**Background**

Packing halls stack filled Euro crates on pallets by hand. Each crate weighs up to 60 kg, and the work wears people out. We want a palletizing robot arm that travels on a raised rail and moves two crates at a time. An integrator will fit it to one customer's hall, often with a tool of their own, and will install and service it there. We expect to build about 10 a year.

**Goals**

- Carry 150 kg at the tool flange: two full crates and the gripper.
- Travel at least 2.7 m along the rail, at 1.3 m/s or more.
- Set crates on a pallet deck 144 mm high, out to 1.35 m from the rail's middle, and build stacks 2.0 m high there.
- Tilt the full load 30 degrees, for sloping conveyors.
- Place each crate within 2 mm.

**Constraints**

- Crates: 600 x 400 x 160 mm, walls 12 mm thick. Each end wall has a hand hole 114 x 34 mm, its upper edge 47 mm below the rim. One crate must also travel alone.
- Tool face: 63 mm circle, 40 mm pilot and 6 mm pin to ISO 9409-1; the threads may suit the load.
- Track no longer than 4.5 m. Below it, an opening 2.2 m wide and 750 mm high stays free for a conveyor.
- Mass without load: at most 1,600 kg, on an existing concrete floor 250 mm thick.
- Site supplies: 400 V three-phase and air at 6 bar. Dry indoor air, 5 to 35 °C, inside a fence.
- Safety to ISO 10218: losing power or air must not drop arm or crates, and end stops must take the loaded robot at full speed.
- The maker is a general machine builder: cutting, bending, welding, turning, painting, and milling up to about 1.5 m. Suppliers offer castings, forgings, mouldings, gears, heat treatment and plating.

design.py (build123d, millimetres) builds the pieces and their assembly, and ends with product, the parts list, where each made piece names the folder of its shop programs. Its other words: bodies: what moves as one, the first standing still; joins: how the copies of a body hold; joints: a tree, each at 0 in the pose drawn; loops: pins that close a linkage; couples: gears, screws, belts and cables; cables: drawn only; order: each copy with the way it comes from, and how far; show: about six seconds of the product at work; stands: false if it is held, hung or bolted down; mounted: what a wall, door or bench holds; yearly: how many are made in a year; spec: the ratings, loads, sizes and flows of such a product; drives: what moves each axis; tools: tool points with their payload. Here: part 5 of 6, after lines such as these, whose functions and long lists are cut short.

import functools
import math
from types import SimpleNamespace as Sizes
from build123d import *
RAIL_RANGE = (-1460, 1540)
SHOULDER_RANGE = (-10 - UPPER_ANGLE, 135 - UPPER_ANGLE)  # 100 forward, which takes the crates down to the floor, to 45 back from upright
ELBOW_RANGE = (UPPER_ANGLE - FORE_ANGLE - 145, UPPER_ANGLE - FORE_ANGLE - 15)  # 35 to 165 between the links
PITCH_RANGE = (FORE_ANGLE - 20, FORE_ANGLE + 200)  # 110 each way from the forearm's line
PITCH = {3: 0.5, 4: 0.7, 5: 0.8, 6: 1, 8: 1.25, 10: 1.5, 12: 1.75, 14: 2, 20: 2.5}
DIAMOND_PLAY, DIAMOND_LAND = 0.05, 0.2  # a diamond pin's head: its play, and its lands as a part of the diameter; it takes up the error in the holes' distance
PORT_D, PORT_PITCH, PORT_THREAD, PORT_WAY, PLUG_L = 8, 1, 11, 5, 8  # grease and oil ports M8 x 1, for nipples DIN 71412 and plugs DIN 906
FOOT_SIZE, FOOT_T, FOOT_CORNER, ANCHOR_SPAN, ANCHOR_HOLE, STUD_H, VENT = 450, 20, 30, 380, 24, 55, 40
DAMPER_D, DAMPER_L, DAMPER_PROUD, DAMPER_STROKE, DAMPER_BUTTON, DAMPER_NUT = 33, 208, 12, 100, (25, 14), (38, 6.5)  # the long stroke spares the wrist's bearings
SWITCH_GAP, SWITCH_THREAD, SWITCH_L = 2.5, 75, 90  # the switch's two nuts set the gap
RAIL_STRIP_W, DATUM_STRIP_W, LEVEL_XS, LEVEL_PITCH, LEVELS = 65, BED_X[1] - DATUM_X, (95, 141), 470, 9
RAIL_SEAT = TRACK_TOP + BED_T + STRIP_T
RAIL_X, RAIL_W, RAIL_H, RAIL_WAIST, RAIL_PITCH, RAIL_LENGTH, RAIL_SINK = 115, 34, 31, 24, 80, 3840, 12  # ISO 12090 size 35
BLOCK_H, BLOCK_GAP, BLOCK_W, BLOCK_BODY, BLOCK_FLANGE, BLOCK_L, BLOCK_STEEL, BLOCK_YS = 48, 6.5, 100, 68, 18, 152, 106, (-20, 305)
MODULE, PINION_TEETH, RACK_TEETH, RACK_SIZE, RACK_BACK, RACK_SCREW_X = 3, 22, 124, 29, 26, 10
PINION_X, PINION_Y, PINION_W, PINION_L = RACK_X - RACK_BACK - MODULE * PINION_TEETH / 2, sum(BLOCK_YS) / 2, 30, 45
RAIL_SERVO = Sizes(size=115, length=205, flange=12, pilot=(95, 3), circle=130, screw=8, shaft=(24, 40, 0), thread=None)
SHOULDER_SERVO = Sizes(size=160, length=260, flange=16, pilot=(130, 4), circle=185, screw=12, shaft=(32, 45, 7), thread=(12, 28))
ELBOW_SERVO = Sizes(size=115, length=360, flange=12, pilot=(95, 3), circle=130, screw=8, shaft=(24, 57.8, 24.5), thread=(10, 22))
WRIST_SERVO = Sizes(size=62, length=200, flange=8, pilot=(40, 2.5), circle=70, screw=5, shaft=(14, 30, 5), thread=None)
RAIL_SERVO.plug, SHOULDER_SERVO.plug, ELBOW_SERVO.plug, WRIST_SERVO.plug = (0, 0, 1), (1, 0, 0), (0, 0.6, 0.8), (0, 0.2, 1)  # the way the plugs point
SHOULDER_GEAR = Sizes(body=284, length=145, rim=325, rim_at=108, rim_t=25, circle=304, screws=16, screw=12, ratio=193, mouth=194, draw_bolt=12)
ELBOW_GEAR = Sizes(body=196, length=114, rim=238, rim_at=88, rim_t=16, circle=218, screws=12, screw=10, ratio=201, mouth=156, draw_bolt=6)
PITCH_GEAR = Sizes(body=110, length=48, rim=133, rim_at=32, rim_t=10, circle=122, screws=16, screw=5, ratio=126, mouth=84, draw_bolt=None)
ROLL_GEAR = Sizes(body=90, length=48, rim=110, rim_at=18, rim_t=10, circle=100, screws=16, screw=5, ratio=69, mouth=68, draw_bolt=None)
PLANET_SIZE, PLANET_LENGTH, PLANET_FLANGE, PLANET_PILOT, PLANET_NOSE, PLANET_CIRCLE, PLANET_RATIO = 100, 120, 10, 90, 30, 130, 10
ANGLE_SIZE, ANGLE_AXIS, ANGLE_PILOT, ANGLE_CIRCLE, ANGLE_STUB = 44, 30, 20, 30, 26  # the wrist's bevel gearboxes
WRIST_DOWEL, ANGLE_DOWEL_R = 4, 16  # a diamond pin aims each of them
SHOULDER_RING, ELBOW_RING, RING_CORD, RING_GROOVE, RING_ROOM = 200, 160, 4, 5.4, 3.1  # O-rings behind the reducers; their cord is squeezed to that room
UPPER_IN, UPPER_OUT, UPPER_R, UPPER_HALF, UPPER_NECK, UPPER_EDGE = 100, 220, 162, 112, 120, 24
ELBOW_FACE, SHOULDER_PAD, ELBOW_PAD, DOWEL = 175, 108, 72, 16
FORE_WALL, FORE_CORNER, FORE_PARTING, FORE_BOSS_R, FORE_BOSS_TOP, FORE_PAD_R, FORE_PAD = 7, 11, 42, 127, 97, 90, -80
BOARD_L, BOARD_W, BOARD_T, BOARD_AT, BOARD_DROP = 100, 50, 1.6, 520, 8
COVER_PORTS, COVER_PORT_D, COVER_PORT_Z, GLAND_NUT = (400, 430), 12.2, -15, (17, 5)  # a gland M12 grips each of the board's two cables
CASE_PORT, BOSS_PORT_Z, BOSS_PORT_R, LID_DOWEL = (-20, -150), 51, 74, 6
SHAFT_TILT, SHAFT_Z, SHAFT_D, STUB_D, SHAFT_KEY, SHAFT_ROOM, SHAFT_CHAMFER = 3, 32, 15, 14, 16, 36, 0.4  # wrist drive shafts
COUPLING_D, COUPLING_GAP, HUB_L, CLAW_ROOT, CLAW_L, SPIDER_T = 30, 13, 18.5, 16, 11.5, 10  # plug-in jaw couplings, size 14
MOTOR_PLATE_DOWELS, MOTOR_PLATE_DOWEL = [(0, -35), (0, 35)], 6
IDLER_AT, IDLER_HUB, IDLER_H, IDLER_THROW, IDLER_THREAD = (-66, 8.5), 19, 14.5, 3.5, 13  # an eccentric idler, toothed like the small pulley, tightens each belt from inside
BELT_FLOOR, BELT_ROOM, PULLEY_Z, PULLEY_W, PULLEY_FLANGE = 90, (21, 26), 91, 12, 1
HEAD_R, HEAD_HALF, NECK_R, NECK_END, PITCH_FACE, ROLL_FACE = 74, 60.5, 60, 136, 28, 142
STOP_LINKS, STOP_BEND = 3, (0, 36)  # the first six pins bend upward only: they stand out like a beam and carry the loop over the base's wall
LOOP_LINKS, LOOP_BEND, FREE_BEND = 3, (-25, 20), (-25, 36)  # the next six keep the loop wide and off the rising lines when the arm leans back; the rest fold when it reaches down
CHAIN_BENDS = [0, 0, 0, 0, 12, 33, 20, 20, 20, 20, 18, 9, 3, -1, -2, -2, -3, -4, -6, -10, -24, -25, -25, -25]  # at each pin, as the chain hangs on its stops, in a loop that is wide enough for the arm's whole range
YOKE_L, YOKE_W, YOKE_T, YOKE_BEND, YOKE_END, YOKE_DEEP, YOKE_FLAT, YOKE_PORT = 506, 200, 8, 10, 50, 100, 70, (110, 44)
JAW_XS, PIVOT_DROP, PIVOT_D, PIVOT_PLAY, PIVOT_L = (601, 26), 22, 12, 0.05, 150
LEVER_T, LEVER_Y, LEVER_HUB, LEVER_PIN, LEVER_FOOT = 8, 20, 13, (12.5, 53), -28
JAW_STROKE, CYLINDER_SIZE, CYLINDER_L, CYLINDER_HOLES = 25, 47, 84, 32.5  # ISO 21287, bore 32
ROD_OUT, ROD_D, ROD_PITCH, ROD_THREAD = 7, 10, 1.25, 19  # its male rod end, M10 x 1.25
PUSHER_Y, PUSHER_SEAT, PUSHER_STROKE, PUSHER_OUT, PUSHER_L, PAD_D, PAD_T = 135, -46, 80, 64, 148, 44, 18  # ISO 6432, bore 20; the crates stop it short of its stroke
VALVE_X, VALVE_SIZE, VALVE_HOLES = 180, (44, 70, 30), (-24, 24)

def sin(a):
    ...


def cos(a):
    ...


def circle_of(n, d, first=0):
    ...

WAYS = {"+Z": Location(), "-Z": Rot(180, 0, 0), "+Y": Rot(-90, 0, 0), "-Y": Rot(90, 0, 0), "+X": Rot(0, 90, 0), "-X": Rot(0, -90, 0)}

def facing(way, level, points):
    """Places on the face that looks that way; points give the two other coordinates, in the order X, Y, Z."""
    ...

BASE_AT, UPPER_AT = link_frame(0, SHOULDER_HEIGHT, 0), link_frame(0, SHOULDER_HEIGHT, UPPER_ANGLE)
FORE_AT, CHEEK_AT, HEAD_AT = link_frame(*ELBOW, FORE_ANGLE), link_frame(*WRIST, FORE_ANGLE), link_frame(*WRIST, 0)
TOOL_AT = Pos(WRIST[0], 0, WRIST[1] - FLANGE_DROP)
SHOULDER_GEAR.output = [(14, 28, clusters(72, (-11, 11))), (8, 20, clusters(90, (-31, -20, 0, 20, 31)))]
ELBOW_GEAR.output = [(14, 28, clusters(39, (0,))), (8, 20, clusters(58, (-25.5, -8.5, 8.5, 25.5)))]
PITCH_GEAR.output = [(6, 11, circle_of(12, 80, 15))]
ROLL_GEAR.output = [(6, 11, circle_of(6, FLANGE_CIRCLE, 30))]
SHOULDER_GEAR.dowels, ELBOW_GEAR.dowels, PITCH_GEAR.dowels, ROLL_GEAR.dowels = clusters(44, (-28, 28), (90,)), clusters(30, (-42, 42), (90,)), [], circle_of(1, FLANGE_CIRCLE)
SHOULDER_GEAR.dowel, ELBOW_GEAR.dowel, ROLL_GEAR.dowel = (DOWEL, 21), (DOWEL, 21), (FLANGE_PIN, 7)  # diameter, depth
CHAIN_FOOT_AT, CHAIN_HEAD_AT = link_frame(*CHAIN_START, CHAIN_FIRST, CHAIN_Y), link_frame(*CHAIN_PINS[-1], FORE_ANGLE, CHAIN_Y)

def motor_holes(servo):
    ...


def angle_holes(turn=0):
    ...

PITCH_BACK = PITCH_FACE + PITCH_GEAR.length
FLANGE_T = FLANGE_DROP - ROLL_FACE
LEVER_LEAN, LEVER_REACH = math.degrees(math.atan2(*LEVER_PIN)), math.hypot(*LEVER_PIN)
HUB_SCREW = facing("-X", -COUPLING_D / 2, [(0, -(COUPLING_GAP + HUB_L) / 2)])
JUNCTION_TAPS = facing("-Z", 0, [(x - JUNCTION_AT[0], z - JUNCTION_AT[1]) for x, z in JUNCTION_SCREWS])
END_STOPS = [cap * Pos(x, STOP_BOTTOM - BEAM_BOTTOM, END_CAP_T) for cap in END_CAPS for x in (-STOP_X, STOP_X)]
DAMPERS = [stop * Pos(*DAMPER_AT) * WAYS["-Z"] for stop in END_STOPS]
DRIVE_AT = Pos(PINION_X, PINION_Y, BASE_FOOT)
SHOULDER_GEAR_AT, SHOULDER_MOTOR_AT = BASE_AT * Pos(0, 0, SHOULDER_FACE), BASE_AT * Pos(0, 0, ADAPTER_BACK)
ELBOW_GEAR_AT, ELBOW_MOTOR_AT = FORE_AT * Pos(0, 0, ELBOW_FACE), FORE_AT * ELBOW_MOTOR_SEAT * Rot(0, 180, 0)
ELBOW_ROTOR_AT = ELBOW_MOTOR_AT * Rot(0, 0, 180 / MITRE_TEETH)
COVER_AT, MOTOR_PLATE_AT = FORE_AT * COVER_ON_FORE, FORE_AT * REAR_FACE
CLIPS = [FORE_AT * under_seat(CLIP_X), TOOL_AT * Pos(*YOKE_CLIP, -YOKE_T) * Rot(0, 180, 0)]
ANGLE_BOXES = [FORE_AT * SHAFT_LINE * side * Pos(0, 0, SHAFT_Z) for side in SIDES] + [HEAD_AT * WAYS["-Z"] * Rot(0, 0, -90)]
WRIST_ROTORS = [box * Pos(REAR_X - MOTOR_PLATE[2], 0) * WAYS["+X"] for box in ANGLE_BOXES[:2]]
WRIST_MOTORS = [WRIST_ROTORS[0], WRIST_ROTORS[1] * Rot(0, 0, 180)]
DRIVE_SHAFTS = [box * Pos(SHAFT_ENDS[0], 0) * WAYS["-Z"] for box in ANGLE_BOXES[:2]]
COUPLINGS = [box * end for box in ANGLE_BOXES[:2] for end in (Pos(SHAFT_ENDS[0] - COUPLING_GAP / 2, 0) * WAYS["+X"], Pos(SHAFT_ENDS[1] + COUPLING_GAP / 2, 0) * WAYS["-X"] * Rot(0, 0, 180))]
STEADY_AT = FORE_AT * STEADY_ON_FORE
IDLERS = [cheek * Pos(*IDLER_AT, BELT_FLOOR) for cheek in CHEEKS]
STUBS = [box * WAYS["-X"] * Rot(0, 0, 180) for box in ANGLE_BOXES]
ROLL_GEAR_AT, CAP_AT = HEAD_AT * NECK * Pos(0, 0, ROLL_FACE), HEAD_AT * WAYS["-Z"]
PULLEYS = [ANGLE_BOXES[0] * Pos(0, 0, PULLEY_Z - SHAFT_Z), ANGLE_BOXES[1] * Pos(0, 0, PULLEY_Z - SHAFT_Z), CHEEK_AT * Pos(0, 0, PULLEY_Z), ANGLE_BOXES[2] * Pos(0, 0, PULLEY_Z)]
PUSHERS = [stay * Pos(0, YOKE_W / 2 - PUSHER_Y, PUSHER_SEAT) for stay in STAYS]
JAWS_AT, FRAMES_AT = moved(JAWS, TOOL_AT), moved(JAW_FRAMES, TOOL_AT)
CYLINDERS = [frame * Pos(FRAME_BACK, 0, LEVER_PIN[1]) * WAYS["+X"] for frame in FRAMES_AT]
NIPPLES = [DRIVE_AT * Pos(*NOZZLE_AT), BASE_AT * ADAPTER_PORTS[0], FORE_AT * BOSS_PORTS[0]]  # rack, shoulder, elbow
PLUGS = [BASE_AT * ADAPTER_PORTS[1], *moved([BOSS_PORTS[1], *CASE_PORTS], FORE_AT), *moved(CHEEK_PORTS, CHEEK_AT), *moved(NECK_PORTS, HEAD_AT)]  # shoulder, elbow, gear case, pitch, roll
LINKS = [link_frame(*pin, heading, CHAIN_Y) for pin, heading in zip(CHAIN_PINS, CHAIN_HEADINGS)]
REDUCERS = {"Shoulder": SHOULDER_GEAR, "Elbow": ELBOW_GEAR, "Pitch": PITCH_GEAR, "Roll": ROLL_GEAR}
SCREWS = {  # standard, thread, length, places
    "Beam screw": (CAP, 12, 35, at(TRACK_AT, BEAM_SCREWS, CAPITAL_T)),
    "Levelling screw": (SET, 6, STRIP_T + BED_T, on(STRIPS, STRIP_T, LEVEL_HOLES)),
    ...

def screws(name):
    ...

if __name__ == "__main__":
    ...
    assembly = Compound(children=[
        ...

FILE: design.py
        *screws("Idler screw"),  # Idler screw
        *screws("Belt cover screw"),  # Belt cover screw
        *screws("Cover screw"),  # Cover screw
        *screws("Standoff screw"),  # Standoff screw
        *screws("Board screw"),  # Board screw
        *screws("Cleat screw"),  # Cleat screw
        *screws("Clip screw"),  # Clip screw
        *screws("Carrier foot screw"),  # Carrier foot screw
        *screws("Carrier head screw"),  # Carrier head screw
        *screws("Tool screw"),  # Tool screw
        *screws("Valve screw"),  # Valve screw
        *screws("Type plate screw"),  # Type plate screw
        *screws("Bar bolt"),  # Bar bolt
        *screws("Stay screw"),  # Stay screw
        *screws("Frame screw"),  # Frame screw
        *screws("Cylinder screw"),  # Cylinder screw
        *screws("Sensor screw"),  # Sensor screw
    ])


# ---- The product
def made(name, material, finish):
    return {name: {"folder": name.lower().replace(" ", "_"), "material": material, "finish": finish}}


def bought(name, sold_as, material, finish, grams, **more):
    return {name: {"bought": sold_as, "material": material, "finish": finish, "grams": round(grams, 1), **more}}


def diamond_pin(name, d, length, grams, more=""):
    return bought(f"{name} diamond pin", f"hardened diamond locating pin, shank {d} m6, head {d - DIAMOND_PLAY:g}, {length} long{more}", "hardened steel", "ground steel", grams)


def threads(places, d, depth, male=False, pitch=None):
    return [{"male": male, "d": d, "pitch": pitch or PITCH[d], "from": p.position, "to": (p * Pos(0, 0, -depth)).position} for p in places]


def end_thread(z, d, depth, male=False, pitch=None):
    return threads([Pos(0, 0, z)], d, depth, male, pitch)


def servo_pieces(name, servo, rating, grams):
    sold_as = f"AC servo motor 400 V, {rating}, with shaft seal, 24 V spring brake and multi-turn absolute encoder"
    end = {"threads": end_thread(servo.shaft[1], *servo.thread)} if servo.thread else {}
    return {**bought(f"{name} motor housing", sold_as, "aluminium", "black paint", 0.27 * grams), **bought(f"{name} motor stator", sold_as, "electrical steel and copper", "copper", 0.38 * grams),
            **bought(f"{name} motor rotor", sold_as, "steel", "steel", 0.2 * grams, **end), **bought(f"{name} motor brake", sold_as, "steel", "zinc steel", 0.13 * grams),
            **bought(f"{name} motor encoder", sold_as, "aluminium", "green plastic", 0.02 * grams)}


def reducer_pieces(name, rating, grams, input_grams, bearings=""):
    gear = REDUCERS[name]
    sold_as = f"two-stage cycloidal reducer {gear.rim}, {gear.ratio} to 1, {rating} N m at 5 rpm, with its main bearings{bearings}"
    output = [t for d, depth, points in gear.output for t in threads(facing("+Z", 0, points), d, depth)]
    end = {"threads": threads([Pos(0, 0, PITCH_FACE - PULLEY_Z - PULLEY_W + 0.2) * WAYS["-Z"]], 5, 10.8)} if gear is PITCH_GEAR else {}
    return {**bought(f"{name} reducer case", sold_as, "alloy steel", "blackened steel", 0.355 * grams), **bought(f"{name} reducer output", sold_as, "alloy steel", "steel", 0.405 * grams, threads=output),
            **bought(f"{name} reducer bearing", sold_as, "bearing steel", "ground steel", 0.035 * grams), **bought(f"{name} reducer seal", sold_as, "rubber NBR", "black rubber", 0.004 * grams),
            **bought(f"{name} reducer disc", sold_as, "bearing steel", "ground steel", 0.052 * grams), **bought(f"{name} reducer crank", sold_as, "alloy steel", "steel", 0.018 * grams),
            **bought(f"{name} reducer input", sold_as, "alloy steel", "steel", input_grams, **end),
            **({} if gear.draw_bolt else bought(f"{name} reducer nose bearing", sold_as, "bearing steel", "ground steel", 0.002 * grams))}


BLUE, WHITE, ZINC, ALU = "#1d58a7 paint", "#e4e0d3 paint", "zinc steel", "aluminium"
S235, S355, A6061, IRON = "mild steel S235", "structural steel S355", "aluminium 6061-T6", "ductile iron"
PLANETARY, BEVEL, RACK_SET = "planetary gearbox 100, 10 to 1, 200 N m", "miniature bevel gearbox 44, 1 to 1, 8 N m, shafts hardened to 60 HRC and ground h6", "hardened rack and pinion, module 3"
CARRIER, JAW_CYLINDER, PUSHER = "energy chain 46 x 60, pitch 75, bend radius 120 and reverse radius 175; its first six links are one-way, and the next six have radius 215", "compact air cylinder 32 x 25, with a spring lock at each end, rod thread M10 x 1.25 and two magnetic switches, 483 N at 6 bar", "round air cylinder 20 x 80, double-acting, 188 N at 6 bar"
IDLER, COUPLING = "eccentric toothed belt idler HTD 5M, 20 teeth, on ball bearings", "backlash-free jaw coupling, size 14, 12.5 N m, keyed bores 14 and 15"
DAMPER, FEED_CHAIN = "hydraulic shock absorber M33 x 1.5, stroke 100, 720 J", "end bracket with strain relief for the rail's energy chain 40 x 72, bend radius 125, 2120 long"
CLIP, TIE, BEDDING = "rubber-lined cable clip DIN 3016, for 7 mm, band 12", "nylon cable tie, 4.8 wide, black", "steel-filled epoxy resin for levelling machine beds, pourable"
MITRE = "hardened and ground spiral mitre gear, module 3, 24 teeth, bore 24 with keyway"
PIECES = {
    **made("Foot plate", S235, BLUE), **made("Column", S355, BLUE), **made("Head plate", S235, BLUE), **made("Beam", S355, BLUE), **made("Top tube", S355, BLUE),
    **made("Rail strip", S235, "steel"), **made("Datum strip", S235, "steel"), **made("Rack bar", S235, BLUE), **made("Chain guide", S235, BLUE), **made("Flag", S235, BLUE), **made("End cap", S235, BLUE), **made("End stop", S355, BLUE),
    **made("Base", IRON, WHITE), **made("Drive plate", S235, ZINC), **made("Shoulder adapter", A6061, BLUE), **made("Chain post", S235, "black paint"),
    **made("Upper arm", IRON, WHITE), **made("Forearm", "aluminium A356", WHITE), **made("Forearm cover", "aluminium 5052-H32", BLUE), **made("Tool board", "FR4", "green"),
    **made("Elbow gear case", A6061, BLUE), **made("Elbow lid", A6061, BLUE), **made("Elbow shaft", "alloy steel 42CrMo4", "steel"),
    **made("Motor plate", A6061, WHITE), **made("Drive shaft", "steel C45", "steel"),
    **made("Pitch cheek", A6061, WHITE), **made("Roll cheek", A6061, WHITE), **made("Belt cover", "aluminium 5052-H32", BLUE),
    **made("Wrist head", "aluminium A356", WHITE), **made("Head cap", A6061, ALU), **made("Tool flange", "steel C45", "blackened steel"),
    **made("Tool spigot", "steel C45", "blackened steel"), **made("Type plate", "aluminium 5052-H32", ALU), **made("Middle frame", S235, BLUE),
    **made("Yoke", S235, BLUE), **made("Bar", A6061, BLUE), **made("Spacer", A6061, ALU), **made("Jaw frame", S235, BLUE), **made("Jaw", S235, BLUE), **made("Jaw lever", S235, BLUE),
    **made("Pivot pin", "stainless steel 303", "stainless steel"), **made("Pivot sleeve", "acetal (POM)", "black plastic"), **made("Rod eye", "stainless steel 303", "stainless steel"),
    **made("Pusher stay", S235, ZINC), **made("Pusher pad", "acetal (POM)", "black plastic"), **made("Shaft steady", A6061, ALU),
    **servo_pieces("Rail", RAIL_SERVO, "6.8 N m at 4500 rpm", 9500), **servo_pieces("Shoulder", SHOULDER_SERVO, "32 N m at 2200 rpm", 27000),
    **servo_pieces("Elbow", ELBOW_SERVO, "13.5 N m at 3000 rpm", 16000), **servo_pieces("Wrist", WRIST_SERVO, "2.4 N m at 3500 rpm", 3000),
    **reducer_pieces("Shoulder", 6800, 59000, 500), **reducer_pieces("Elbow", 2225, 23000, 225), **reducer_pieces("Pitch", 341, 3400, 55),
    **reducer_pieces("Roll", 170, 2300, 225, " for 740 N m of tilt and 13 kN of thrust"),
    **bought("Planetary housing", PLANETARY, "steel", "black paint", 4500, threads=threads(facing("-Z", -PLANET_LENGTH, motor_holes(RAIL_SERVO)), 8, 18)),
    **bought("Planetary output", PLANETARY, "alloy steel", "steel", 2700, threads=end_thread(PLANET_NOSE + PINION_L - 0.2, 12, 28)), **bought("Planetary sun", PLANETARY, "alloy steel", "steel", 450),
    **bought("Bevel housing", BEVEL, "aluminium", ALU, 260, threads=threads(facing("+Z", ANGLE_AXIS, angle_holes()), 4, 9)), **bought("Bevel stub shaft", BEVEL, "alloy steel", "steel", 65),
    **bought("Bevel cross shaft", BEVEL, "alloy steel", "steel", 90, threads=end_thread(PULLEY_Z - SHAFT_Z + PULLEY_W - 0.2, 5, 10.8)),
    **bought("Bevel long shaft", BEVEL, "alloy steel", "steel", 135, threads=end_thread(PULLEY_Z + PULLEY_W - 0.2, 5, 10.8)),
    **bought("Rack", RACK_SET, "hardened steel", "blackened steel", 6750), **bought("Pinion", RACK_SET, "hardened steel", "ground steel", 720),
    **bought("Mitre gear", f"{MITRE}, right-handed", "hardened steel", "steel", 450), **bought("Motor mitre gear", f"{MITRE}, left-handed", "hardened steel", "steel", 450),
    **bought("Gear shim", "shim ring 25 x 35 x 0.5, steel, DIN 988", "steel", "steel", 1.85), **bought("Lid shim", "shim ring 37 x 47 x 0.5, steel, DIN 988", "steel", "steel", 2.6),
    **bought("Stub hub", COUPLING, "aluminium", ALU, 31, threads=threads(HUB_SCREW, 4, (COUPLING_D - STUB_D) / 2)),
    **bought("Shaft hub", COUPLING, "aluminium", ALU, 30, threads=threads(HUB_SCREW, 4, (COUPLING_D - SHAFT_D) / 2)),
    **bought("Coupling spider", COUPLING, "TPU", "#c0281e plastic", 4.5),
    **bought("Damper body", DAMPER, "steel", "blackened steel", 1245, threads=end_thread(DAMPER_PROUD, DAMPER_D, DAMPER_L, True, 1.5)), **bought("Damper plunger", DAMPER, "hardened steel", "chrome", 125),
    **bought("Damper nut", "lock nut M33 x 1.5 for a shock absorber", "steel", "blackened steel", 20, threads=end_thread(DAMPER_NUT[1], DAMPER_D, DAMPER_NUT[1], False, 1.5)),
    **bought("Feed foot", FEED_CHAIN, "PA6-GF30", "black plastic", 70), **bought("Feed head", FEED_CHAIN, "PA6-GF30", "black plastic", 85),
    **bought("Grease nipple", "cone-headed grease nipple M8 x 1", "steel", ZINC, 4.4, threads=end_thread(0, PORT_D, 5.5, True, PORT_PITCH)),
    **bought("Grease nozzle", "grease nozzle M8 x 1, 29 long", "brass", "brass", 7, threads=end_thread(0, PORT_D, 7, True, PORT_PITCH)),
    **bought("Screw plug", "taper screw plug DIN906 M8x1, steel, hexagon socket 4", "steel", ZINC, 2.5, threads=end_thread(0, PORT_D, PLUG_L, True, PORT_PITCH)),
    **bought("Rail", "profile rail 35 for roller blocks, 3840 long", "bearing steel", "ground steel", 28400), **bought("Runner block", "long flanged roller block 35, 67 kN", "bearing steel", "ground steel", 2500),
    **bought("Small pulley", "toothed pulley HTD 5M, 20 teeth, 9 wide, keyed bore 12", "aluminium", ALU, 24), **bought("Large pulley", "toothed pulley HTD 5M, 28 teeth, 9 wide, keyed bore 12", "aluminium", ALU, 50),
    **bought("Belt", "high-performance timing belt HTD 5M, 9 wide, endless, 325 long", "rubber", "black rubber", 10), **bought("Idler hub", IDLER, "steel", "steel", 30), **bought("Idler roller", IDLER, "steel", "steel", 31),
    **bought("Carrier foot", CARRIER, "PA6-GF30", "black plastic", 70), **bought("Carrier head", CARRIER, "PA6-GF30", "black plastic", 70),
    **bought("Stop link", CARRIER, "PA6-GF30", "black plastic", 80), **bought("Loop link", CARRIER, "PA6-GF30", "black plastic", 80), **bought("Outer link", CARRIER, "PA6-GF30", "black plastic", 80), **bought("Inner link", CARRIER, "PA6-GF30", "black plastic", 90),
    **bought("Jaw cylinder", JAW_CYLINDER, "aluminium", ALU, 390, threads=threads(facing("+Z", 0, circle_of(4, CYLINDER_HOLES * math.sqrt(2), 45)), 6, 14)),
    **bought("Jaw piston", JAW_CYLINDER, "stainless steel", "chrome", 66, threads=end_thread(ROD_OUT + ROD_THREAD, ROD_D, ROD_THREAD, True, ROD_PITCH)), **bought("Jaw switch", JAW_CYLINDER, "PA6", "black plastic", 1),
    **bought("Pusher cylinder", PUSHER, "stainless steel", "stainless steel", 150, threads=end_thread(0, 22, 20, True, 1.5)),
    **bought("Pusher piston", PUSHER, "stainless steel", "chrome", 65, threads=end_thread(-24 - PUSHER_OUT, 8, 20, True)),
    **bought("Pusher nut", "cylinder nut M22 x 1.5", "steel", ZINC, 25, threads=end_thread(8, 22, 8, False, 1.5)),
    **bought("Valve", "IO-Link valve terminal 24 V: two 5/2 valves of 2 W with spring return, push-in ports, silencers, a pressure switch and six sensor inputs", "aluminium", ALU, 280, threads=threads(facing("+Z", 0, [(0, y) for y in VALVE_HOLES]), 5, 12)),
    **bought("Crate sensor", "optical proximity sensor 24 V, PNP", "ABS", "#16305e plastic", 45),
    **bought("Overtravel switch", "inductive proximity switch M12 x 1, 4 mm range, 24 V, normally closed", "brass", "nickel", 40, threads=end_thread(SWITCH_THREAD, 12, SWITCH_THREAD, True, 1)),
    **bought("Switch nut", "sensor nut M12 x 1", "brass", "nickel", 4, threads=end_thread(4, 12, 4, False, 1)),
    **bought("Buffer", "rubber stop buffer 40 x 30 with stud M8", "rubber", "black rubber", 65, threads=end_thread(0, 8, 10, True)),
    **bought("Brake release box", "brake release station 24 V, IP65", "ABS", "grey plastic", 180),
    **bought("Harness connector", "heavy-duty modular connector with hood, 690 V 40 A, with signal and air inserts", "aluminium", "grey paint", 900),
    **bought("Junction box", "terminal box IP65 with cable glands, 690 V 40 A", "aluminium", "black paint", 1350, threads=threads(JUNCTION_TAPS, 6, 14)),
    **bought("Gland nut", "lock nut M12 x 1.5 for a cable gland", "PA6", "black plastic", 0.8, threads=end_thread(GLAND_NUT[1], 12, GLAND_NUT[1], False, 1.5)),
    **bought("Clip band", CLIP, "steel", ZINC, 4.7), **bought("Clip liner", CLIP, "rubber EPDM", "black rubber", 0.8), **bought("Hose tie", TIE, "PA6", "black plastic", 0.7), **bought("Carrier tie", TIE, "PA6", "black plastic", 0.6),
    **bought("Rail bed", BEDDING, "resin", "grey plastic", 1400), **bought("Rack bed", BEDDING, "resin", "grey plastic", 420),
    **bought("Hose grommet", f"rubber grommet for a 44 mm hole, 44 x 38, {YOKE_T} mm panel", "rubber", "black rubber", 6),
    **bought("Earth lug", "crimp ring terminal M6 for a 10 mm2 earth wire", "copper", "tin", 3),
    **bought("Hose cleat", "hose cleat for three lines of 10 mm", "PP", "#2a5fd0 plastic", 9),
    **bought("Crate", "Euro crate 600 x 400 x 160", "PP", "#1a1a1c plastic", 1700, prop=True),
    **bought("Anchor stud", "chemical anchor stud M20", "steel", ZINC, 135, threads=end_thread(STUD_H, 20, STUD_H, True)),  # the 170 that are set in the floor are left off
    **bought("Cheek dowel", "dowel pin with a thread for pulling it, ISO 8733 10 m6 x 55", "steel", "ground steel", 32), **bought("Lever pin", "centre-grooved pin ISO 8742 8 x 60", "steel", "steel", 23),
    **bought("Bar nut", "all-metal lock nut ISO 7719 M10", "steel", ZINC, 10, threads=end_thread(9, 10, 9)),
    **bought("Shoulder shaft seal", "shaft seal 50 x 72 x 8", "rubber NBR", "black rubber", 25), **bought("Elbow shaft seal", "shaft seal 35 x 52 x 7", "rubber NBR", "black rubber", 13),
    **bought("Case shaft seal", "shaft seal 30 x 40 x 7", "rubber NBR", "black rubber", 7), **bought("Pitch shaft seal", "shaft seal 17 x 32 x 5", "rubber NBR", "black rubber", 5), **bought("Roll shaft seal", "shaft seal 24 x 35 x 7", "rubber NBR", "black rubber", 6),
    **bought("Arm dowel", "hardened dowel pin 16 m6 x 40, steel, ISO 8734", "hardened steel", "ground steel", 62), **bought("Flange pin", "hardened dowel pin 6 m6 x 45, steel, ISO 8734", "hardened steel", "ground steel", 10),
    **diamond_pin("Arm", DOWEL, 40, 49), **diamond_pin("Case", 10, 24, 11.4), **diamond_pin("Lid", LID_DOWEL, 24, 4.1), **diamond_pin("Motor plate", MOTOR_PLATE_DOWEL, 24, 4.1), **diamond_pin("Wrist", WRIST_DOWEL, 16, 1.2),
    **diamond_pin("Cheek", 10, 55, 28, ", with a thread for pulling it"),
    **bought("Pinion washer", "large washer ISO 7093 M12", "steel", ZINC, 22), **bought("Mitre washer", "large washer ISO 7093 M10", "steel", ZINC, 12), **bought("Pulley washer", "large washer ISO 7093 M5", "steel", ZINC, 1.5),
    **bought("Mitre key", "parallel key A 8 x 7 x 25", "steel", "steel", 10), **bought("Input key", "parallel key A 6 x 6 x 20", "steel", "steel", 5), **bought("Shaft key", "parallel key A 5 x 5 x 16", "steel", "steel", 3),
    **bought("Circlip", "shaft circlip DIN 471 12 x 1, groove 11.5 x 1.1", "spring steel", "blackened steel", 0.5),
    **bought("Standoff", "hexagon standoff M3 x 8, tapped through", "brass", "nickel", 1.3, threads=end_thread(BOARD_DROP, 3, BOARD_DROP)),
    **bought("Head bearing outer", "thin-section ball bearing 6910, 50 x 72 x 12", "bearing steel", "ground steel", 95), **bought("Head bearing inner", "thin-section ball bearing 6910, 50 x 72 x 12", "bearing steel", "ground steel", 40),
    **bought("Needle bearing", "sealed drawn-cup needle bearing HK 1516 2RS, 15 x 21 x 16", "bearing steel", "ground steel", 15), **bought("Pulley key", "parallel key A 4 x 4 x 10", "steel", "steel", 1.2),
    **{f"{name} bearing {ring}": {"bought": f"BEARING {size}"} for name, size in (("Case", 6205), ("Lid", 6204), ("Pulley", 6902), ("Steady", 6802)) for ring in ("outer", "inner")},
    "Shoulder O-ring": {"bought": f"ORING {SHOULDER_RING}x{RING_CORD}"}, "Elbow O-ring": {"bought": f"ORING {ELBOW_RING}x{RING_CORD}"}, "Cable gland": {"bought": "GLAND M12"}, "Anchor washer": {"bought": "ISO7089 M20"}, "Anchor nut": {"bought": "ISO4032 M20"},
    **{f"{name} dowel": {"bought": f"ISO2338 {size}"} for name, size in (("Rail", "6x10"), ("Block", "8x24"), ("Case", "10x24"), ("Lid", "6x24"), ("Motor plate", "6x24"))},
    "Drive plate washer": {"bought": "ISO7089 M10"}, "Carrier washer": {"bought": "ISO7089 M10"}, "Pad nut": {"bought": "ISO4035 M8"},
    # Cap screws are of class 12.9; all screws go in with medium thread locker
    **{name: {"bought": f"{standard} M{d}x{length}", "finish": "blackened steel"} for name, (standard, d, length, _) in SCREWS.items()},
}


def n(name, *numbers):
    return [f"{name}-{k}" for k in numbers]


def every(*names):
    return [f"{name}-{k + 1}" for name in names for k in range(len(SCREWS[name][3]))]


def motor_body(name, k=1):
    return [f"{name} motor {part}-{k}" for part in ("housing", "stator", "brake", "encoder")]


def gear_case(name):
    return [f"{name} reducer case-1", f"{name} reducer seal-1", *n(f"{name} reducer bearing", 1, 2)]


def gear_output(name):
    return [f"{name} reducer output-1", *n(f"{name} reducer disc", 1, 2), *n(f"{name} reducer crank", 1, 2, 3), *([] if REDUCERS[name].draw_bolt else [f"{name} reducer nose bearing-1"])]


def whole_motor(name, k=1):
    return [*motor_body(name, k), f"{name} motor rotor-{k}"]


def whole_gear(name):
    return [*gear_case(name), *gear_output(name), f"{name} reducer input-1"]


def jaw_frame_name(k):
    return f"{'Jaw' if k % 2 else 'Middle'} frame-{(k + 1) // 2}"


def way(frame, local=(0, 0, 1)):
    return tuple(round(v, 6) for v in (frame * Pos(*local)).position - frame.position)


FOUR, SIDE_NAMES, CHAIN = (1, 2, 3, 4), ("pitch", "roll"), [f"link {k + 1}" for k in range(len(LINKS))]
OUTER_KINDS = [("Stop link", STOP_LINKS, STOP_BEND), ("Loop link", LOOP_LINKS, LOOP_BEND), ("Outer link", len(LINKS) // 2 - STOP_LINKS - LOOP_LINKS, FREE_BEND)]
OUTER_LINKS, OUTER_BENDS = zip(*[(f"{kind}-{k + 1}", bends) for kind, count, bends in OUTER_KINDS for k in range(count)])
LINK_NAMES = [name for k, outer in enumerate(OUTER_LINKS, 1) for name in (outer, f"Inner link-{k}")]
LINK_RANGES = [[end - bent for end in OUTER_BENDS[k // 2]] for k, bent in enumerate(CHAIN_BENDS)]
BODIES = {
    "track": ["Beam-1"],
    "carriage": ["Base-1", *n("Runner block", *FOUR), *n("Block dowel", *FOUR), "Grease nozzle-1", *n("Grease nipple", 1, 2), "Screw plug-1", "Feed head-1",
                 *n("Buffer", 1, 2), "Brake release box-1", "Cable gland-1", "Drive plate-1", *n("Drive plate washer", *FOUR), "Overtravel switch-1", *n("Switch nut", 1, 2), "Planetary housing-1", *motor_body("Rail"), "Chain post-1",
                 "Junction box-1", "Shoulder adapter-1", "Shoulder shaft seal-1", "Shoulder O-ring-1", *gear_case("Shoulder"), *motor_body("Shoulder"), "Carrier foot-1", *n("Carrier tie", 1, 2),
                 *every("Junction screw", "Feed head screw", "Block screw", "Drive plate screw", "Gearbox screw", "Rail motor screw", "Box screw", "Post screw", "Adapter screw", "Shoulder case screw", "Shoulder motor screw", "Carrier foot screw")],
    "rail pinion": ["Planetary output-1", "Pinion-1", "Pinion washer-1", "Pinion screw-1"],
    "rail rotor": ["Rail motor rotor-1", "Planetary sun-1"],
    "shoulder rotor": ["Shoulder motor rotor-1", "Shoulder reducer input-1", "Shoulder draw bolt-1"],
    "upper arm": ["Upper arm-1", *gear_output("Shoulder"), *gear_output("Elbow"), *n("Arm dowel", 1, 2), *n("Arm diamond pin", 1, 2), *every("Shoulder large screw", "Shoulder small screw", "Elbow large screw", "Elbow small screw")],

    "forearm": ["Forearm-1", *gear_case("Elbow"), "Elbow shaft seal-1", "Elbow O-ring-1", "Elbow gear case-1", "Case dowel-1", "Case diamond pin-1", "Elbow lid-1", "Case bearing outer-1", "Lid bearing outer-1", *motor_body("Elbow"), "Motor plate-1",
                *motor_body("Wrist"), *motor_body("Wrist", 2), "Forearm cover-1", *n("Cable gland", 2, 3), *n("Gland nut", 1, 2), *n("Standoff", *FOUR), "Tool board-1", *n("Hose cleat", 1, 2, 3), "Pitch cheek-1", "Roll cheek-1", *n("Cheek dowel", 1, 2), *n("Cheek diamond pin", 1, 2), *n("Belt cover", 1, 2),
                *n("Bevel housing", 1, 2), *n("Belt", 1, 2), *n("Idler hub", 1, 2), "Shaft steady-1", *n("Steady bearing outer", 1, 2), *n("Pulley bearing outer", 1, 2), *n("Needle bearing", 1, 2), "Head bearing outer-1", *gear_case("Pitch"), "Carrier head-1", *n("Carrier tie", 3, 4), *n("Spacer", 5, 6), *n("Carrier washer", 1, 2),
                "Clip band-1", "Clip liner-1", "Clip screw-1", "Hose tie-1", "Pitch shaft seal-1", "Case shaft seal-1", "Lid shim-1", "Lid dowel-1", "Lid diamond pin-1", "Motor plate dowel-1", "Motor plate diamond pin-1",
                *n("Wrist diamond pin", 1, 2), "Grease nipple-3", *n("Screw plug", 2, 3, 4, 5, 6),
                *every("Elbow case screw", "Gear case screw", "Lid screw", "Elbow motor screw", "Motor plate screw", "Wrist motor screw", "Cheek screw", "Cheek gearbox screw", "Pitch case screw", "Belt cover screw",
                       "Cover screw", "Standoff screw", "Board screw", "Cleat screw", "Carrier head screw", "Steady screw", "Idler screw")],
    "elbow input": ["Elbow shaft-1", "Elbow reducer input-1", "Elbow draw bolt-1", "Mitre gear-1", "Gear shim-1", "Mitre key-1", "Input key-1", "Case bearing inner-1", "Lid bearing inner-1"],
    "elbow rotor": ["Elbow motor rotor-1", "Motor mitre gear-1", "Gear shim-2", "Mitre key-2", "Mitre washer-1", "Mitre screw-1"],
    **{f"{side} rotor": [f"Wrist motor rotor-{k}", f"Drive shaft-{k}", f"Bevel stub shaft-{k}", f"Steady bearing inner-{k}", *n("Hub screw", 2 * k + 3, 2 * k + 4),
                         *[c for part in ("Stub hub", "Coupling spider", "Shaft hub", "Hub screw", "Shaft key") for c in n(part, 2 * k - 1, 2 * k)]] for k, side in enumerate(SIDE_NAMES, 1)},
    **{f"{side} cross shaft": [f"{part}-{k}" for part in ("Bevel cross shaft", "Pulley key", "Small pulley", "Pulley washer", "Pulley screw")] for k, side in enumerate(SIDE_NAMES, 1)},
    **{f"{side} idler": [f"Idler roller-{k}"] for k, side in enumerate(SIDE_NAMES, 1)},
    "pitch input": ["Pitch reducer input-1", "Large pulley-1", "Pulley washer-3", "Pulley screw-3", "Pulley bearing inner-1"],
    "head": ["Wrist head-1", *gear_output("Pitch"), "Head cap-1", "Head bearing inner-1", "Bevel housing-3", *n("Wrist diamond pin", 3, 4, 5), "Roll shaft seal-1", *n("Screw plug", 7, 8), *gear_case("Roll"),
             *every("Head screw", "Cap screw", "Head gearbox screw", "Roll case screw")],
    "roll pulley": ["Bevel long shaft-1", "Large pulley-2", "Pulley washer-4", "Pulley screw-4", "Pulley bearing inner-2"],
    "roll input": ["Roll reducer input-1", "Bevel stub shaft-3"],
    "gripper": ["Tool flange-1", "Flange pin-1", *gear_output("Roll"), "Yoke-1", "Tool spigot-1", "Type plate-1", "Clip band-2", "Clip liner-2", "Clip screw-2", *n("Jaw switch", *range(1, 9)),
                *[c for part in ("Bar", "Jaw frame", "Middle frame", "Hose grommet", "Valve", "Pusher stay", "Pusher cylinder", "Pusher nut", "Crate") for c in n(part, 1, 2)],
                *[c for part in ("Spacer", "Bar nut", "Jaw cylinder", "Pivot pin") for c in n(part, *FOUR)], *n("Pivot sleeve", *range(1, 9)), *n("Circlip", *range(1, 9)),
                *every("Flange screw", "Tool screw", "Valve screw", "Type plate screw", "Bar bolt", "Stay screw", "Frame screw", "Cylinder screw")],
    **{f"jaw {k}": [f"Jaw-{k}", *n("Jaw lever", k, k + 4), *([f"Crate sensor-{(k + 1) // 2}", *n("Sensor screw", k, k + 1)] if k % 2 else [])] for k in FOUR},
    **{f"piston {k}": [f"Jaw piston-{k}", f"Rod eye-{k}", f"Lever pin-{k}"] for k in FOUR},
    **{f"pusher {k}": [f"Pusher piston-{k}", f"Pusher pad-{k}", f"Pad nut-{k}"] for k in (1, 2)},
    **{name: [link] for name, link in zip(CHAIN, LINK_NAMES)},
}


def hinge(name, carrier, body, frame, **more):
    return {"name": name, "type": "hinge", "on": carrier, "moves": body, "at": frame.position, "axis": way(frame), **more}


def spinner(name, carrier, frame):
    return hinge(name, carrier, name, frame)


def slide(name, carrier, body, frame, travel):
    return {"name": name, "type": "slide", "on": carrier, "moves": body, "at": frame.position, "axis": way(frame), "range": travel}


JOINTS = [
    slide("rail", "track", "carriage", Pos(RAIL_X, BLOCK_YS[0], RAIL_SEAT + RAIL_H) * WAYS["+Y"], RAIL_RANGE),
    hinge("shoulder", "carriage", "upper arm", BASE_AT * Pos(0, 0, UPPER_IN), range=SHOULDER_RANGE),
    hinge("elbow", "upper arm", "forearm", FORE_AT * Pos(0, 0, UPPER_IN), range=ELBOW_RANGE),
    hinge("pitch", "forearm", "head", HEAD_AT, range=PITCH_RANGE),
    hinge("roll", "head", "gripper", TOOL_AT * Pos(0, 0, FLANGE_T), range=(-180, 180)),
    spinner("rail pinion", "carriage", DRIVE_AT), spinner("rail rotor", "carriage", DRIVE_AT * Pos(0, 0, PLANET_LENGTH)), spinner("shoulder rotor", "carriage", SHOULDER_MOTOR_AT),
    spinner("elbow input", "forearm", FORE_AT * Pos(0, 0, FORE_PAD)), spinner("elbow rotor", "forearm", ELBOW_MOTOR_AT),
    *[spinner(f"{side} rotor", "forearm", frame) for side, frame in zip(SIDE_NAMES, WRIST_MOTORS)],
    *[spinner(f"{side} cross shaft", "forearm", frame * Pos(0, 0, 18)) for side, frame in zip(SIDE_NAMES, ANGLE_BOXES)],
    *[spinner(f"{side} idler", "forearm", frame * Pos(0, 0, IDLER_H / 2)) for side, frame in zip(SIDE_NAMES, IDLERS)],
    spinner("pitch input", "forearm", CHEEK_AT * Pos(0, 0, PITCH_BACK)), spinner("roll pulley", "head", CAP_AT * Pos(0, 0, 18)), spinner("roll input", "head", STUBS[2] * Pos(0, 0, 18)),
    *[slide(f"grip {k}", "gripper", f"piston {k}", CYLINDERS[k - 1], (-JAW_STROKE, 0) if k % 2 else (0, JAW_STROKE)) for k in FOUR],
    *[hinge(f"jaw {k}", "gripper", f"jaw {k}", JAWS_AT[k - 1] * WAYS["-Y"]) for k in FOUR],
    *[slide(f"pusher {k}", "gripper", f"pusher {k}", PUSHERS[k - 1], (0, PUSHER_OUT)) for k in (1, 2)],
    *[hinge(name, carrier, name, frame, range=ends, limp=True) for name, carrier, frame, ends in zip(CHAIN, ["carriage", *CHAIN], LINKS, LINK_RANGES)],
]
LOOPS = [{"between": [CHAIN[-1], "forearm"], "at": CHAIN_HEAD_AT.position, "axis": way(CHAIN_HEAD_AT)},
         *[{"type": "slot", "between": [f"jaw {k}", f"piston {k}"], "at": (jaw * Pos(LEVER_PIN[0], 0, LEVER_PIN[1])).position, "axis": way(jaw, (0, 1, 0)), "along": way(jaw, (sin(LEVER_LEAN), 0, cos(LEVER_LEAN)))}
           for k, jaw in zip(FOUR, JAWS_AT)]]


def geared(follows, drive, ratio, follower, driver):
    return {"follows": follows, "drive": drive, "ratio": ratio, "between": [follower, driver], "unit": True}


COUPLES = [
    {"follows": "rail pinion", "drive": "rail", "ratio": -360 / (math.pi * MODULE * PINION_TEETH), "between": ["Pinion-1", "Rack-2"]},
    geared("rail rotor", "rail pinion", PLANET_RATIO, "Planetary sun-1", "Planetary output-1"),
    geared("shoulder rotor", "shoulder", SHOULDER_GEAR.ratio, "Shoulder reducer input-1", "Shoulder reducer crank-1"),
    geared("elbow input", "elbow", -ELBOW_GEAR.ratio, "Elbow reducer input-1", "Elbow reducer crank-1"),
    {"follows": "elbow rotor", "drive": "elbow input", "ratio": -1, "between": ["Motor mitre gear-1", "Mitre gear-1"]},
    geared("pitch input", "pitch", PITCH_GEAR.ratio, "Pitch reducer input-1", "Pitch reducer crank-1"),
    {"follows": "pitch cross shaft", "drive": "pitch input", "between": ["Small pulley-1", "Large pulley-1"], "belt": "Belt-1"},
    geared("pitch rotor", "pitch cross shaft", 1, "Bevel stub shaft-1", "Bevel cross shaft-1"),
    geared("roll input", "roll", -ROLL_GEAR.ratio, "Roll reducer input-1", "Roll reducer crank-1"), geared("roll pulley", "roll input", -1, "Bevel long shaft-1", "Bevel stub shaft-3"),
    {"follows": "roll cross shaft", "drive": "roll pulley", "between": ["Small pulley-2", "Large pulley-2"], "belt": "Belt-2"},
    geared("roll rotor", "roll cross shaft", 1, "Bevel stub shaft-2", "Bevel cross shaft-2"),
    *[{"follows": f"{side} idler", "drive": f"{side} cross shaft", "between": [f"Idler roller-{k}", f"Small pulley-{k}"], "belt": f"Belt-{k}"} for k, side in enumerate(SIDE_NAMES, 1)],
]


def servo_drive(joint, motor, rated, peak, speed, k=1, **more):
    return {"joint": joint, "by": [f"{motor} motor stator-{k}", f"{motor} motor rotor-{k}"], "rated": rated, "peak": peak, "speed": speed, "brake": True, **more}


# Each rating is the lesser of motor torque x ratio x 0.85 and of the reducer's own at a stacking cycle's mean 5 rpm; the peaks are what the reducers bear in starts and stops
# Crates are carried level; the pitch drive tilts the gripper further than 35 degrees only when it is empty. The jaw cylinders' brake is their end lock
DRIVES = [servo_drive("rail", "Rail", 1750, 5250, 1500), servo_drive("shoulder", "Shoulder", 5250, 12250, 65), servo_drive("elbow", "Elbow", 2225, 4000, 89),
          servo_drive("pitch", "Wrist", 341, 612, 119), servo_drive("roll", "Wrist", 170, 300, 180, 2, **{"with": "pitch"}),
          *[{"joint": f"grip {k}", "by": [f"Jaw cylinder-{k}", f"Jaw piston-{k}"], "rated": 415, "peak": 483, "speed": 150, "brake": True} for k in FOUR],
          *[{"joint": f"pusher {k}", "by": [f"Pusher cylinder-{k}", f"Pusher piston-{k}"], "rated": 158, "peak": 188, "speed": 300} for k in (1, 2)]]


def joined(how, *pairs):
    return [[a, b, how] for a, b in pairs]


JOINS = [
    # MIG fillet welds; the long ones are stitched
    *joined("weld", *[(f"Column-{k}", f"{plate} plate-{k}") for k in (1, 2) for plate in ("Foot", "Head")], *[(f"{part}-{k}", "Beam-1") for part in ("Top tube", "End cap") for k in (1, 2)],
            *[(f"End cap-{k}", tube) for k in (1, 2) for tube in n("Top tube", 1, 2)],  # all round, as the end stops pull on the caps' ears
            ("Rack bar-1", "Top tube-1"), ("Chain guide-1", "Beam-1"), ("Chain guide-2", "Beam-1"), ("Flag-1", "Top tube-2"), ("Flag-2", "Top tube-2"), *[(f"Jaw lever-{k + more}", f"Jaw-{k}") for k in FOUR for more in (0, 4)]),
    # Seals, plain dowels and grooved pins are sold oversize and drawn at their nominal size
    *joined("press", ("Shoulder shaft seal-1", "Shoulder adapter-1"), ("Elbow shaft seal-1", "Forearm-1"), ("Case shaft seal-1", "Elbow gear case-1"), ("Pitch shaft seal-1", "Pitch cheek-1"), ("Roll shaft seal-1", "Wrist head-1"),
            *[(f"Rail dowel-{k}", "Datum strip-1") for k in range(1, LEVELS)],
            *[(f"Block dowel-{k}", "Base-1") for k in FOUR], *[(f"Arm {pin}-{k}", "Upper arm-1") for pin in ("dowel", "diamond pin") for k in (1, 2)], ("Flange pin-1", "Tool flange-1"), ("Tool spigot-1", "Yoke-1"),
            *[(f"{name} {pin}-1", piece) for name, piece in (("Case", "Forearm-1"), ("Lid", "Elbow gear case-1"), ("Motor plate", "Forearm-1")) for pin in ("dowel", "diamond pin")],
            *zip(n("Wrist diamond pin", *FOUR, 5), ("Pitch cheek-1", "Roll cheek-1", "Head cap-1", "Wrist head-1", "Wrist head-1")),
            *[(f"Cheek dowel-{k}", "Forearm-1") for k in (1, 2)], ("Cheek diamond pin-1", "Pitch cheek-1"), ("Cheek diamond pin-2", "Roll cheek-1"), *[(f"Lever pin-{k}", f"Rod eye-{k}") for k in FOUR],
            ("Case bearing outer-1", "Elbow gear case-1"), ("Case bearing inner-1", "Elbow shaft-1"), ("Lid bearing outer-1", "Elbow lid-1"), ("Lid bearing inner-1", "Elbow shaft-1"),
            ("Pulley bearing inner-1", "Pitch reducer input-1"), ("Pulley bearing inner-2", "Bevel long shaft-1"), ("Needle bearing-1", "Pitch cheek-1"), ("Needle bearing-2", "Roll cheek-1"),
            ("Head bearing outer-1", "Roll cheek-1"), ("Head bearing inner-1", "Head cap-1"), *[(f"Steady bearing outer-{k}", "Shaft steady-1") for k in (1, 2)]),
    # Retaining compound. The elbow's mitre gears run in half a litre of gear oil; the case's lid, motor flange and screws go on with sealant
    *joined("glue", *[(f"Steady bearing inner-{k}", f"Drive shaft-{k}") for k in (1, 2)]),
    # The beds bond to bare steel; the racks are waxed, so that they come off theirs
    *joined("glue", ("Rail bed-1", "Top tube-2"), ("Rail bed-1", "Rail strip-1"), ("Rail bed-2", "Top tube-1"), ("Rail bed-2", "Datum strip-1"), ("Rack bed-1", "Rack bar-1")),
    *joined("snap", *[(f"Circlip-{k}", f"Pivot pin-{(k + 1) // 2}") for k in range(1, 9)], *[(f"Hose grommet-{k}", "Yoke-1") for k in (1, 2)]),
    *joined("tie", *[(f"Carrier tie-{k}", "Carrier foot-1") for k in (1, 2)], *[(f"Carrier tie-{k}", "Carrier head-1") for k in (3, 4)]),
]

UP, DOWN, NEAR, FAR = (0, 0, 1), (0, 0, -1), (0, -1, 0), (0, 1, 0)
MESH_LEAD = 380  # the elbow's shaft goes in as on a screw of this lead, which its spiral teeth make


def put(copies, side=None, travel=60):
    return {"put": [copies] if isinstance(copies, str) else copies, **({"from": side, "travel": travel} if side else {})}


def screw_in(name, *numbers, travel=0):
    """One step for each way that these screws point."""
    _, _, length, places = SCREWS[name]
    steps = {}
    for k in numbers or range(1, len(places) + 1):
        steps.setdefault(way(places[k - 1]), []).append(f"{name}-{k}")
    return [put(copies, side, travel or length + 2) for side, copies in steps.items()]


def group(name, *steps):
    return {"group": name, "steps": list(steps)}


def bearing(name, k=1):
    return [f"{name} bearing outer-{k}", f"{name} bearing inner-{k}"]


def bevel_box(k):
    return [f"Bevel housing-{k}", f"Bevel stub shaft-{k}", f"Bevel cross shaft-{k}" if k < 3 else "Bevel long shaft-1"]


def belt_stage(k, side):
    # The endless belt is spread over both pulleys, which go onto their shafts with it; the idler then tightens it. Here it keeps its fitted shape
    # Before that, the large pulley's screw and a sleeve draw the bearing onto its shaft
    return [put(bearing("Pulley", k), side, 30), {"put": [f"Pulley key-{k}"], "path": [way(PULLEYS[k - 1], (4, 0, 0)), way(PULLEYS[k - 1], (0, 0, 25))]},
            group(f"belt {k}", put([f"Small pulley-{k}", f"Large pulley-{k}"]), {"put": [f"Belt-{k}"], "in_place": "opened"}), put(f"@belt {k}", side, 25),
            put(n("Pulley washer", k, k + 2), side, 10), *screw_in("Pulley screw", k, k + 2), put([f"Idler hub-{k}", f"Idler roller-{k}"], side, 25), *screw_in("Idler screw", k)]


def shaft_hub(k, side):
    return [put(f"Shaft key-{k}", way(DRIVE_SHAFTS[(k - 1) // 2]), 10), put(f"Shaft hub-{k}", side, 25), *screw_in("Hub screw", k + 4)]


def stub_hub(k):
    return [put(f"Stub hub-{k}", way(COUPLINGS[k - 1]), 25), *screw_in("Hub screw", k), put(f"Coupling spider-{k}", way(COUPLINGS[k - 1]), 15)]


def shaft_line(k):
    return [*stub_hub(2 * k), group(f"shaft {k}", put(f"Drive shaft-{k}"), *shaft_hub(2 * k, way(WRIST_ROTORS[k - 1]))), put(f"@shaft {k}", way(WRIST_ROTORS[k - 1], DOWN), 30)]


def wrist_motor(k):
    return [group(f"wrist motor {k}", put(whole_motor("Wrist", k)), *stub_hub(2 * k - 1)), put(f"@wrist motor {k}", way(MOTOR_PLATE_AT), 65)]


def ports(name, places, *numbers):
    return [put(f"{name}-{k}", way(places[k - 1]), 12) for k in numbers]


def clip(k):
    return [put([f"Clip band-{k}", f"Clip liner-{k}"], way(CLIPS[k - 1]), 20), *screw_in("Clip screw", k)]


def end_stop(k):
    inward = way(DAMPERS[k - 1])
    return [group(f"end stop {k}", put(f"End stop-{k}"), put([f"Damper body-{k}", f"Damper plunger-{k}"], inward, 215), put(f"Damper nut-{2 * k - 1}", inward, 135), put(f"Damper nut-{2 * k}", way(END_STOPS[k - 1]), 180)),
            put(f"@end stop {k}", way(END_STOPS[k - 1]), 90)]


def jaw_mount(k):
    frame = FRAMES_AT[k - 1]
    return group(f"jaw mount {k}", put(jaw_frame_name(k)), put([f"Jaw cylinder-{k}", f"Jaw piston-{k}", *n("Jaw switch", 2 * k - 1, 2 * k)], way(frame, (-1, 0, 0)), 60),
                 *screw_in("Cylinder screw", *range(4 * k - 3, 4 * k + 1)), put(f"Rod eye-{k}", way(frame, (1, 0, 0)), 30))


def hang_jaw(k, side, sleeve_side):
    jaw, ends = JAWS_AT[k - 1], (2 * k - 1, 2 * k)
    sensor = [put(f"Crate sensor-{(k + 1) // 2}", way(jaw, (1, 0, 0)), 20), *screw_in("Sensor screw", k, k + 1)] if k % 2 else []
    return [group(f"jaw weldment {k}", put(f"Jaw-{k}"), put(n("Jaw lever", k, k + 4), way(jaw, (-1, 0, 0)), 20), *sensor), put(f"@jaw weldment {k}", way(jaw, side), 100),
            put(n("Pivot sleeve", *ends), way(jaw, sleeve_side), 40), put(f"Pivot pin-{k}", NEAR, PIVOT_L), put(f"Circlip-{ends[0]}", way(jaw, FAR), 10), put(f"Circlip-{ends[1]}", way(jaw, NEAR), 10),
            put(f"Lever pin-{k}", NEAR, 65)]


def crate_unit(k):
    # The jaws are screwed to the bars from below, and later swing open to take a crate; here they are built round it
    end, middle = 2 * k - 1, 2 * k
    screws = [{"put": [f"Frame screw-{i}" for i in range(4 * j - 3, 4 * j + 1) if s * SCREWS["Frame screw"][3][i - 1].position.Y > 0], "path": [(0, 0, -22), way(FRAMES_AT[j - 1], (-42, 0, 0)), (0, s * 250, 0)]}
              for j in (end, middle) for s in (-1, 1)]
    return [jaw_mount(end), jaw_mount(middle), group(f"middle jaw {k}", put(f"@jaw mount {middle}"), *hang_jaw(middle, DOWN, (-0.8, 0, -0.6))),
            group(f"crate {k}", put(f"Crate-{k}"), {"put": [f"@middle jaw {k}"], "path": [way(JAWS_AT[middle - 1], (35, 0, 0)), (0, 0, 90)]},
                  put(f"@jaw mount {end}", UP, 90), *hang_jaw(end, (1, 0, 0), (1, 0, 0))), put(f"@crate {k}", DOWN, 80), *screws]


ORDER = [
    *[group(f"column {k}", put(f"Foot plate-{k}"), put(f"Column-{k}", UP), put(f"Head plate-{k}", UP)) for k in (1, 2)],
    group("beam", put("Beam-1"), group("rack tube", put("Top tube-1"), put("Rack bar-1", (-1, 0, 0))), put("@rack tube", UP), put("Top tube-2", UP),
          put(n("Chain guide", 1, 2), UP, 130), put(n("Flag", 1, 2), UP), put("End cap-1", NEAR), put("End cap-2", FAR)),
    put(n("Anchor stud", *range(1, 9))), put("@column 1", UP, 80), put("@column 2", UP, 80), put(n("Anchor washer", *range(1, 9)), UP), put(n("Anchor nut", *range(1, 9)), UP),
    put("@beam", UP), *screw_in("Beam screw"),
    # On the anchored beam, both strips are set to one plane within 0.03 with a precision level and the dowels lined up by laser; when the beds have set, the tubes are tapped through the strips
    group("rail strip", put("Rail strip-1"), *screw_in("Levelling screw", *range(1, 2 * LEVELS + 1))), put("@rail strip", UP),
    group("datum strip", put("Datum strip-1"), put(n("Rail dowel", *range(1, LEVELS)), UP, 12), *screw_in("Levelling screw", *range(2 * LEVELS + 1, 4 * LEVELS + 1))), put("@datum strip", UP),
    {"put": n("Rail bed", 1, 2), "in_place": "poured"},
    # The datum rail is screwed down against its dowels; the other rail is tightened once the carriage has run along it
    put(n("Rail", 1, 2), UP), *screw_in("Rail screw"),
    # The racks hang from gauges on the datum rail while their bed is poured, and the bar is tapped through them
    *[put(f"Rack-{k}", UP, 90) for k in (1, 2, 3)], {"put": ["Rack bed-1"], "in_place": "poured"}, *screw_in("Rack screw"),
    put("Harness connector-1", UP, 130), *screw_in("Feed screw"), put("Earth lug-1", UP, 130), *screw_in("Earth screw"), put("Feed foot-1", UP, 130), *screw_in("Feed foot screw"),
    group("carriage", put("Base-1"), put(n("Block dowel", *FOUR), DOWN, 20), put(n("Runner block", *FOUR), DOWN), *screw_in("Block screw"),
          group("drive plate", put("Drive plate-1"), put("Grease nozzle-1", DOWN, 12), *ports("Grease nipple", NIPPLES, 1)), put("@drive plate", DOWN), *[{"put": n(f"Drive plate {part}", *FOUR), "path": [(0, 0, 120), (0, 350, 0)]} for part in ("washer", "screw")],
          group("switch", put("Overtravel switch-1"), put("Switch nut-2", DOWN, 45)), put("@switch", DOWN, 90), put("Switch nut-1", UP, 40),
          put("Buffer-1", NEAR, 15), put("Buffer-2", FAR, 15), put("Cable gland-1", FAR, 380), put("Brake release box-1", NEAR, 120), *screw_in("Box screw", travel=120)),
    put("@carriage", NEAR, 2200), *[step for k in FOUR for step in end_stop(k)], *screw_in("Stop screw"),
    group("rail gearbox", put(["Planetary housing-1", "Planetary output-1", "Planetary sun-1"]), put("Pinion-1", DOWN, 70), put("Pinion washer-1", DOWN), *screw_in("Pinion screw")),
    {"put": ["@rail gearbox"], "path": [(0, 0, 220), (0, 350, 0)]}, {"put": every("Gearbox screw"), "path": [(0, 0, 150), (0, 350, 0)]}, {"put": whole_motor("Rail"), "path": [(0, 0, 45), (0, 350, 0)]},
    {"put": every("Rail motor screw"), "path": [(0, 0, 260), (0, 350, 0)]},
    group("adapter", put("Shoulder adapter-1"), put("Shoulder shaft seal-1", NEAR, 30), put("Shoulder O-ring-1", NEAR, 10), *ports("Grease nipple", NIPPLES, 2), *ports("Screw plug", PLUGS, 1)),
    put("@adapter", NEAR, 110), *screw_in("Adapter screw"),
    put([*gear_case("Shoulder"), *gear_output("Shoulder")], NEAR, 100), *screw_in("Shoulder case screw"),
    group("shoulder motor", put(whole_motor("Shoulder")), put("Shoulder reducer input-1", NEAR, 45), *screw_in("Shoulder draw bolt")), put("@shoulder motor", FAR, 430), *screw_in("Shoulder motor screw"),
    put("Chain post-1", UP, 620), *screw_in("Post screw"), put("Junction box-1", UP, 450), *screw_in("Junction screw"), put("Feed head-1", FAR, 20), *screw_in("Feed head screw"),
    group("upper arm", put("Upper arm-1"), put(n("Arm dowel", 1, 2), FAR, 110), put(n("Arm diamond pin", 1, 2), FAR, 110)), put("@upper arm", NEAR, 120), *screw_in("Shoulder large screw"), *screw_in("Shoulder small screw"),
    group("forearm", put("Forearm-1"), put("Elbow shaft seal-1", NEAR, 50), put("Case dowel-1", FAR, 20), put("Case diamond pin-1", FAR, 20), *ports("Grease nipple", NIPPLES, 3), *ports("Screw plug", PLUGS, 2),
          group("gear case", put("Elbow gear case-1"), put("Case shaft seal-1", NEAR, 30), put(bearing("Case"), NEAR, 20), put("Lid dowel-1", FAR, 20), put("Lid diamond pin-1", FAR, 20), *ports("Screw plug", PLUGS, 3, 4)),
          put("@gear case", FAR, 20), *screw_in("Gear case screw"),
          group("elbow motor", put(whole_motor("Elbow")), put("Gear shim-2", way(ELBOW_MOTOR_AT)), put("Mitre key-2", way(ELBOW_ROTOR_AT, (1, 0, 0)), 12), put("Motor mitre gear-1", way(ELBOW_MOTOR_AT)),
                put("Mitre washer-1", way(ELBOW_MOTOR_AT)), *screw_in("Mitre screw")),
          put("@elbow motor", way(ELBOW_MOTOR_AT, DOWN), 80), *screw_in("Elbow motor screw"),
          group("elbow shaft", put("Elbow shaft-1"), put("Gear shim-1", FAR), put(["Mitre key-1", "Input key-1"], way(FORE_AT, (1, 0, 0)), 12), put("Mitre gear-1", FAR)),
          {"put": ["@elbow shaft"], "path": [(0, 10, 0), (0, 260, 0)], "lead": MESH_LEAD, "at": FORE_AT.position},
          group("lid", put("Elbow lid-1"), put("Lid shim-1", NEAR, 20), put(bearing("Lid"), NEAR, 20)), put("@lid", FAR, 20), *screw_in("Lid screw"),
          put("Elbow reducer input-1", NEAR, 80), *screw_in("Elbow draw bolt"), put("Elbow O-ring-1", NEAR, 50), put([*gear_case("Elbow"), *gear_output("Elbow")], NEAR, 80), *screw_in("Elbow case screw"),
          group("wrist", put("Pitch cheek-1"), put("Needle bearing-1", NEAR, 45), *ports("Screw plug", PLUGS, 5, 6), put("Pitch shaft seal-1", FAR, 25), put(whole_gear("Pitch"), FAR, 50), *screw_in("Pitch case screw"),
                put("Wrist diamond pin-1", FAR, 12), put(bevel_box(1), FAR, 45), *screw_in("Cheek gearbox screw", *FOUR),
                group("wrist head", put("Wrist head-1"), put("Wrist diamond pin-4", FAR, 20), put("Wrist diamond pin-5", DOWN, 35), put("Roll shaft seal-1", DOWN, 80), *ports("Screw plug", PLUGS, 7, 8)), put("@wrist head", FAR, 40), *screw_in("Head screw"),
                group("cap", put("Head cap-1"), put("Wrist diamond pin-3", NEAR, 12), put(bevel_box(3), NEAR, 75), *screw_in("Head gearbox screw")), put("@cap", FAR, 90), *screw_in("Cap screw"),
                put(whole_gear("Roll"), DOWN, 120), *screw_in("Roll case screw"), group("flange", put("Tool flange-1"), put("Flange pin-1", DOWN, 45)), put("@flange", DOWN, 10), *screw_in("Flange screw"),
                group("roll cheek", put("Roll cheek-1"), put("Needle bearing-2", FAR, 45), put(bearing("Head"), NEAR, 15), put("Wrist diamond pin-2", NEAR, 12), put(bevel_box(2), NEAR, 45),
                      *screw_in("Cheek gearbox screw", 5, 6, 7, 8)), put("@roll cheek", FAR, 100),
                *belt_stage(1, NEAR), *belt_stage(2, FAR), *shaft_line(1), *shaft_line(2),
                group("steady", put("Shaft steady-1"), *[put(bearing("Steady", k), way(STEADY_AT), 10) for k in (1, 2)]), put("@steady", way(STEADY_AT, DOWN), 600),
                *shaft_hub(1, way(WRIST_ROTORS[0], DOWN)), *shaft_hub(3, way(WRIST_ROTORS[1], DOWN))),
          put("@wrist", way(WRIST_MOTORS[0]), 1180), *[put(f"Cheek {pin}-{k}", side) for k, side in ((1, NEAR), (2, FAR)) for pin in ("dowel", "diamond pin")], *screw_in("Cheek screw"), *screw_in("Steady screw"), put("Belt cover-1", NEAR, 10), put("Belt cover-2", FAR, 10), *screw_in("Belt cover screw"),
          *[put(f"Motor plate {pin}-1", way(MOTOR_PLATE_AT), 20) for pin in ("dowel", "diamond pin")], put("Motor plate-1", way(MOTOR_PLATE_AT), 20), *screw_in("Motor plate screw"), *wrist_motor(1), *wrist_motor(2), *screw_in("Wrist motor screw"),
          group("cover", put("Forearm cover-1"), put(n("Cable gland", 2, 3), FAR, 12), put(n("Gland nut", 1, 2), NEAR, 12), put(n("Standoff", *FOUR), way(COVER_AT, DOWN), 30), *screw_in("Standoff screw"), put("Tool board-1", way(COVER_AT, DOWN), 30), *screw_in("Board screw")),
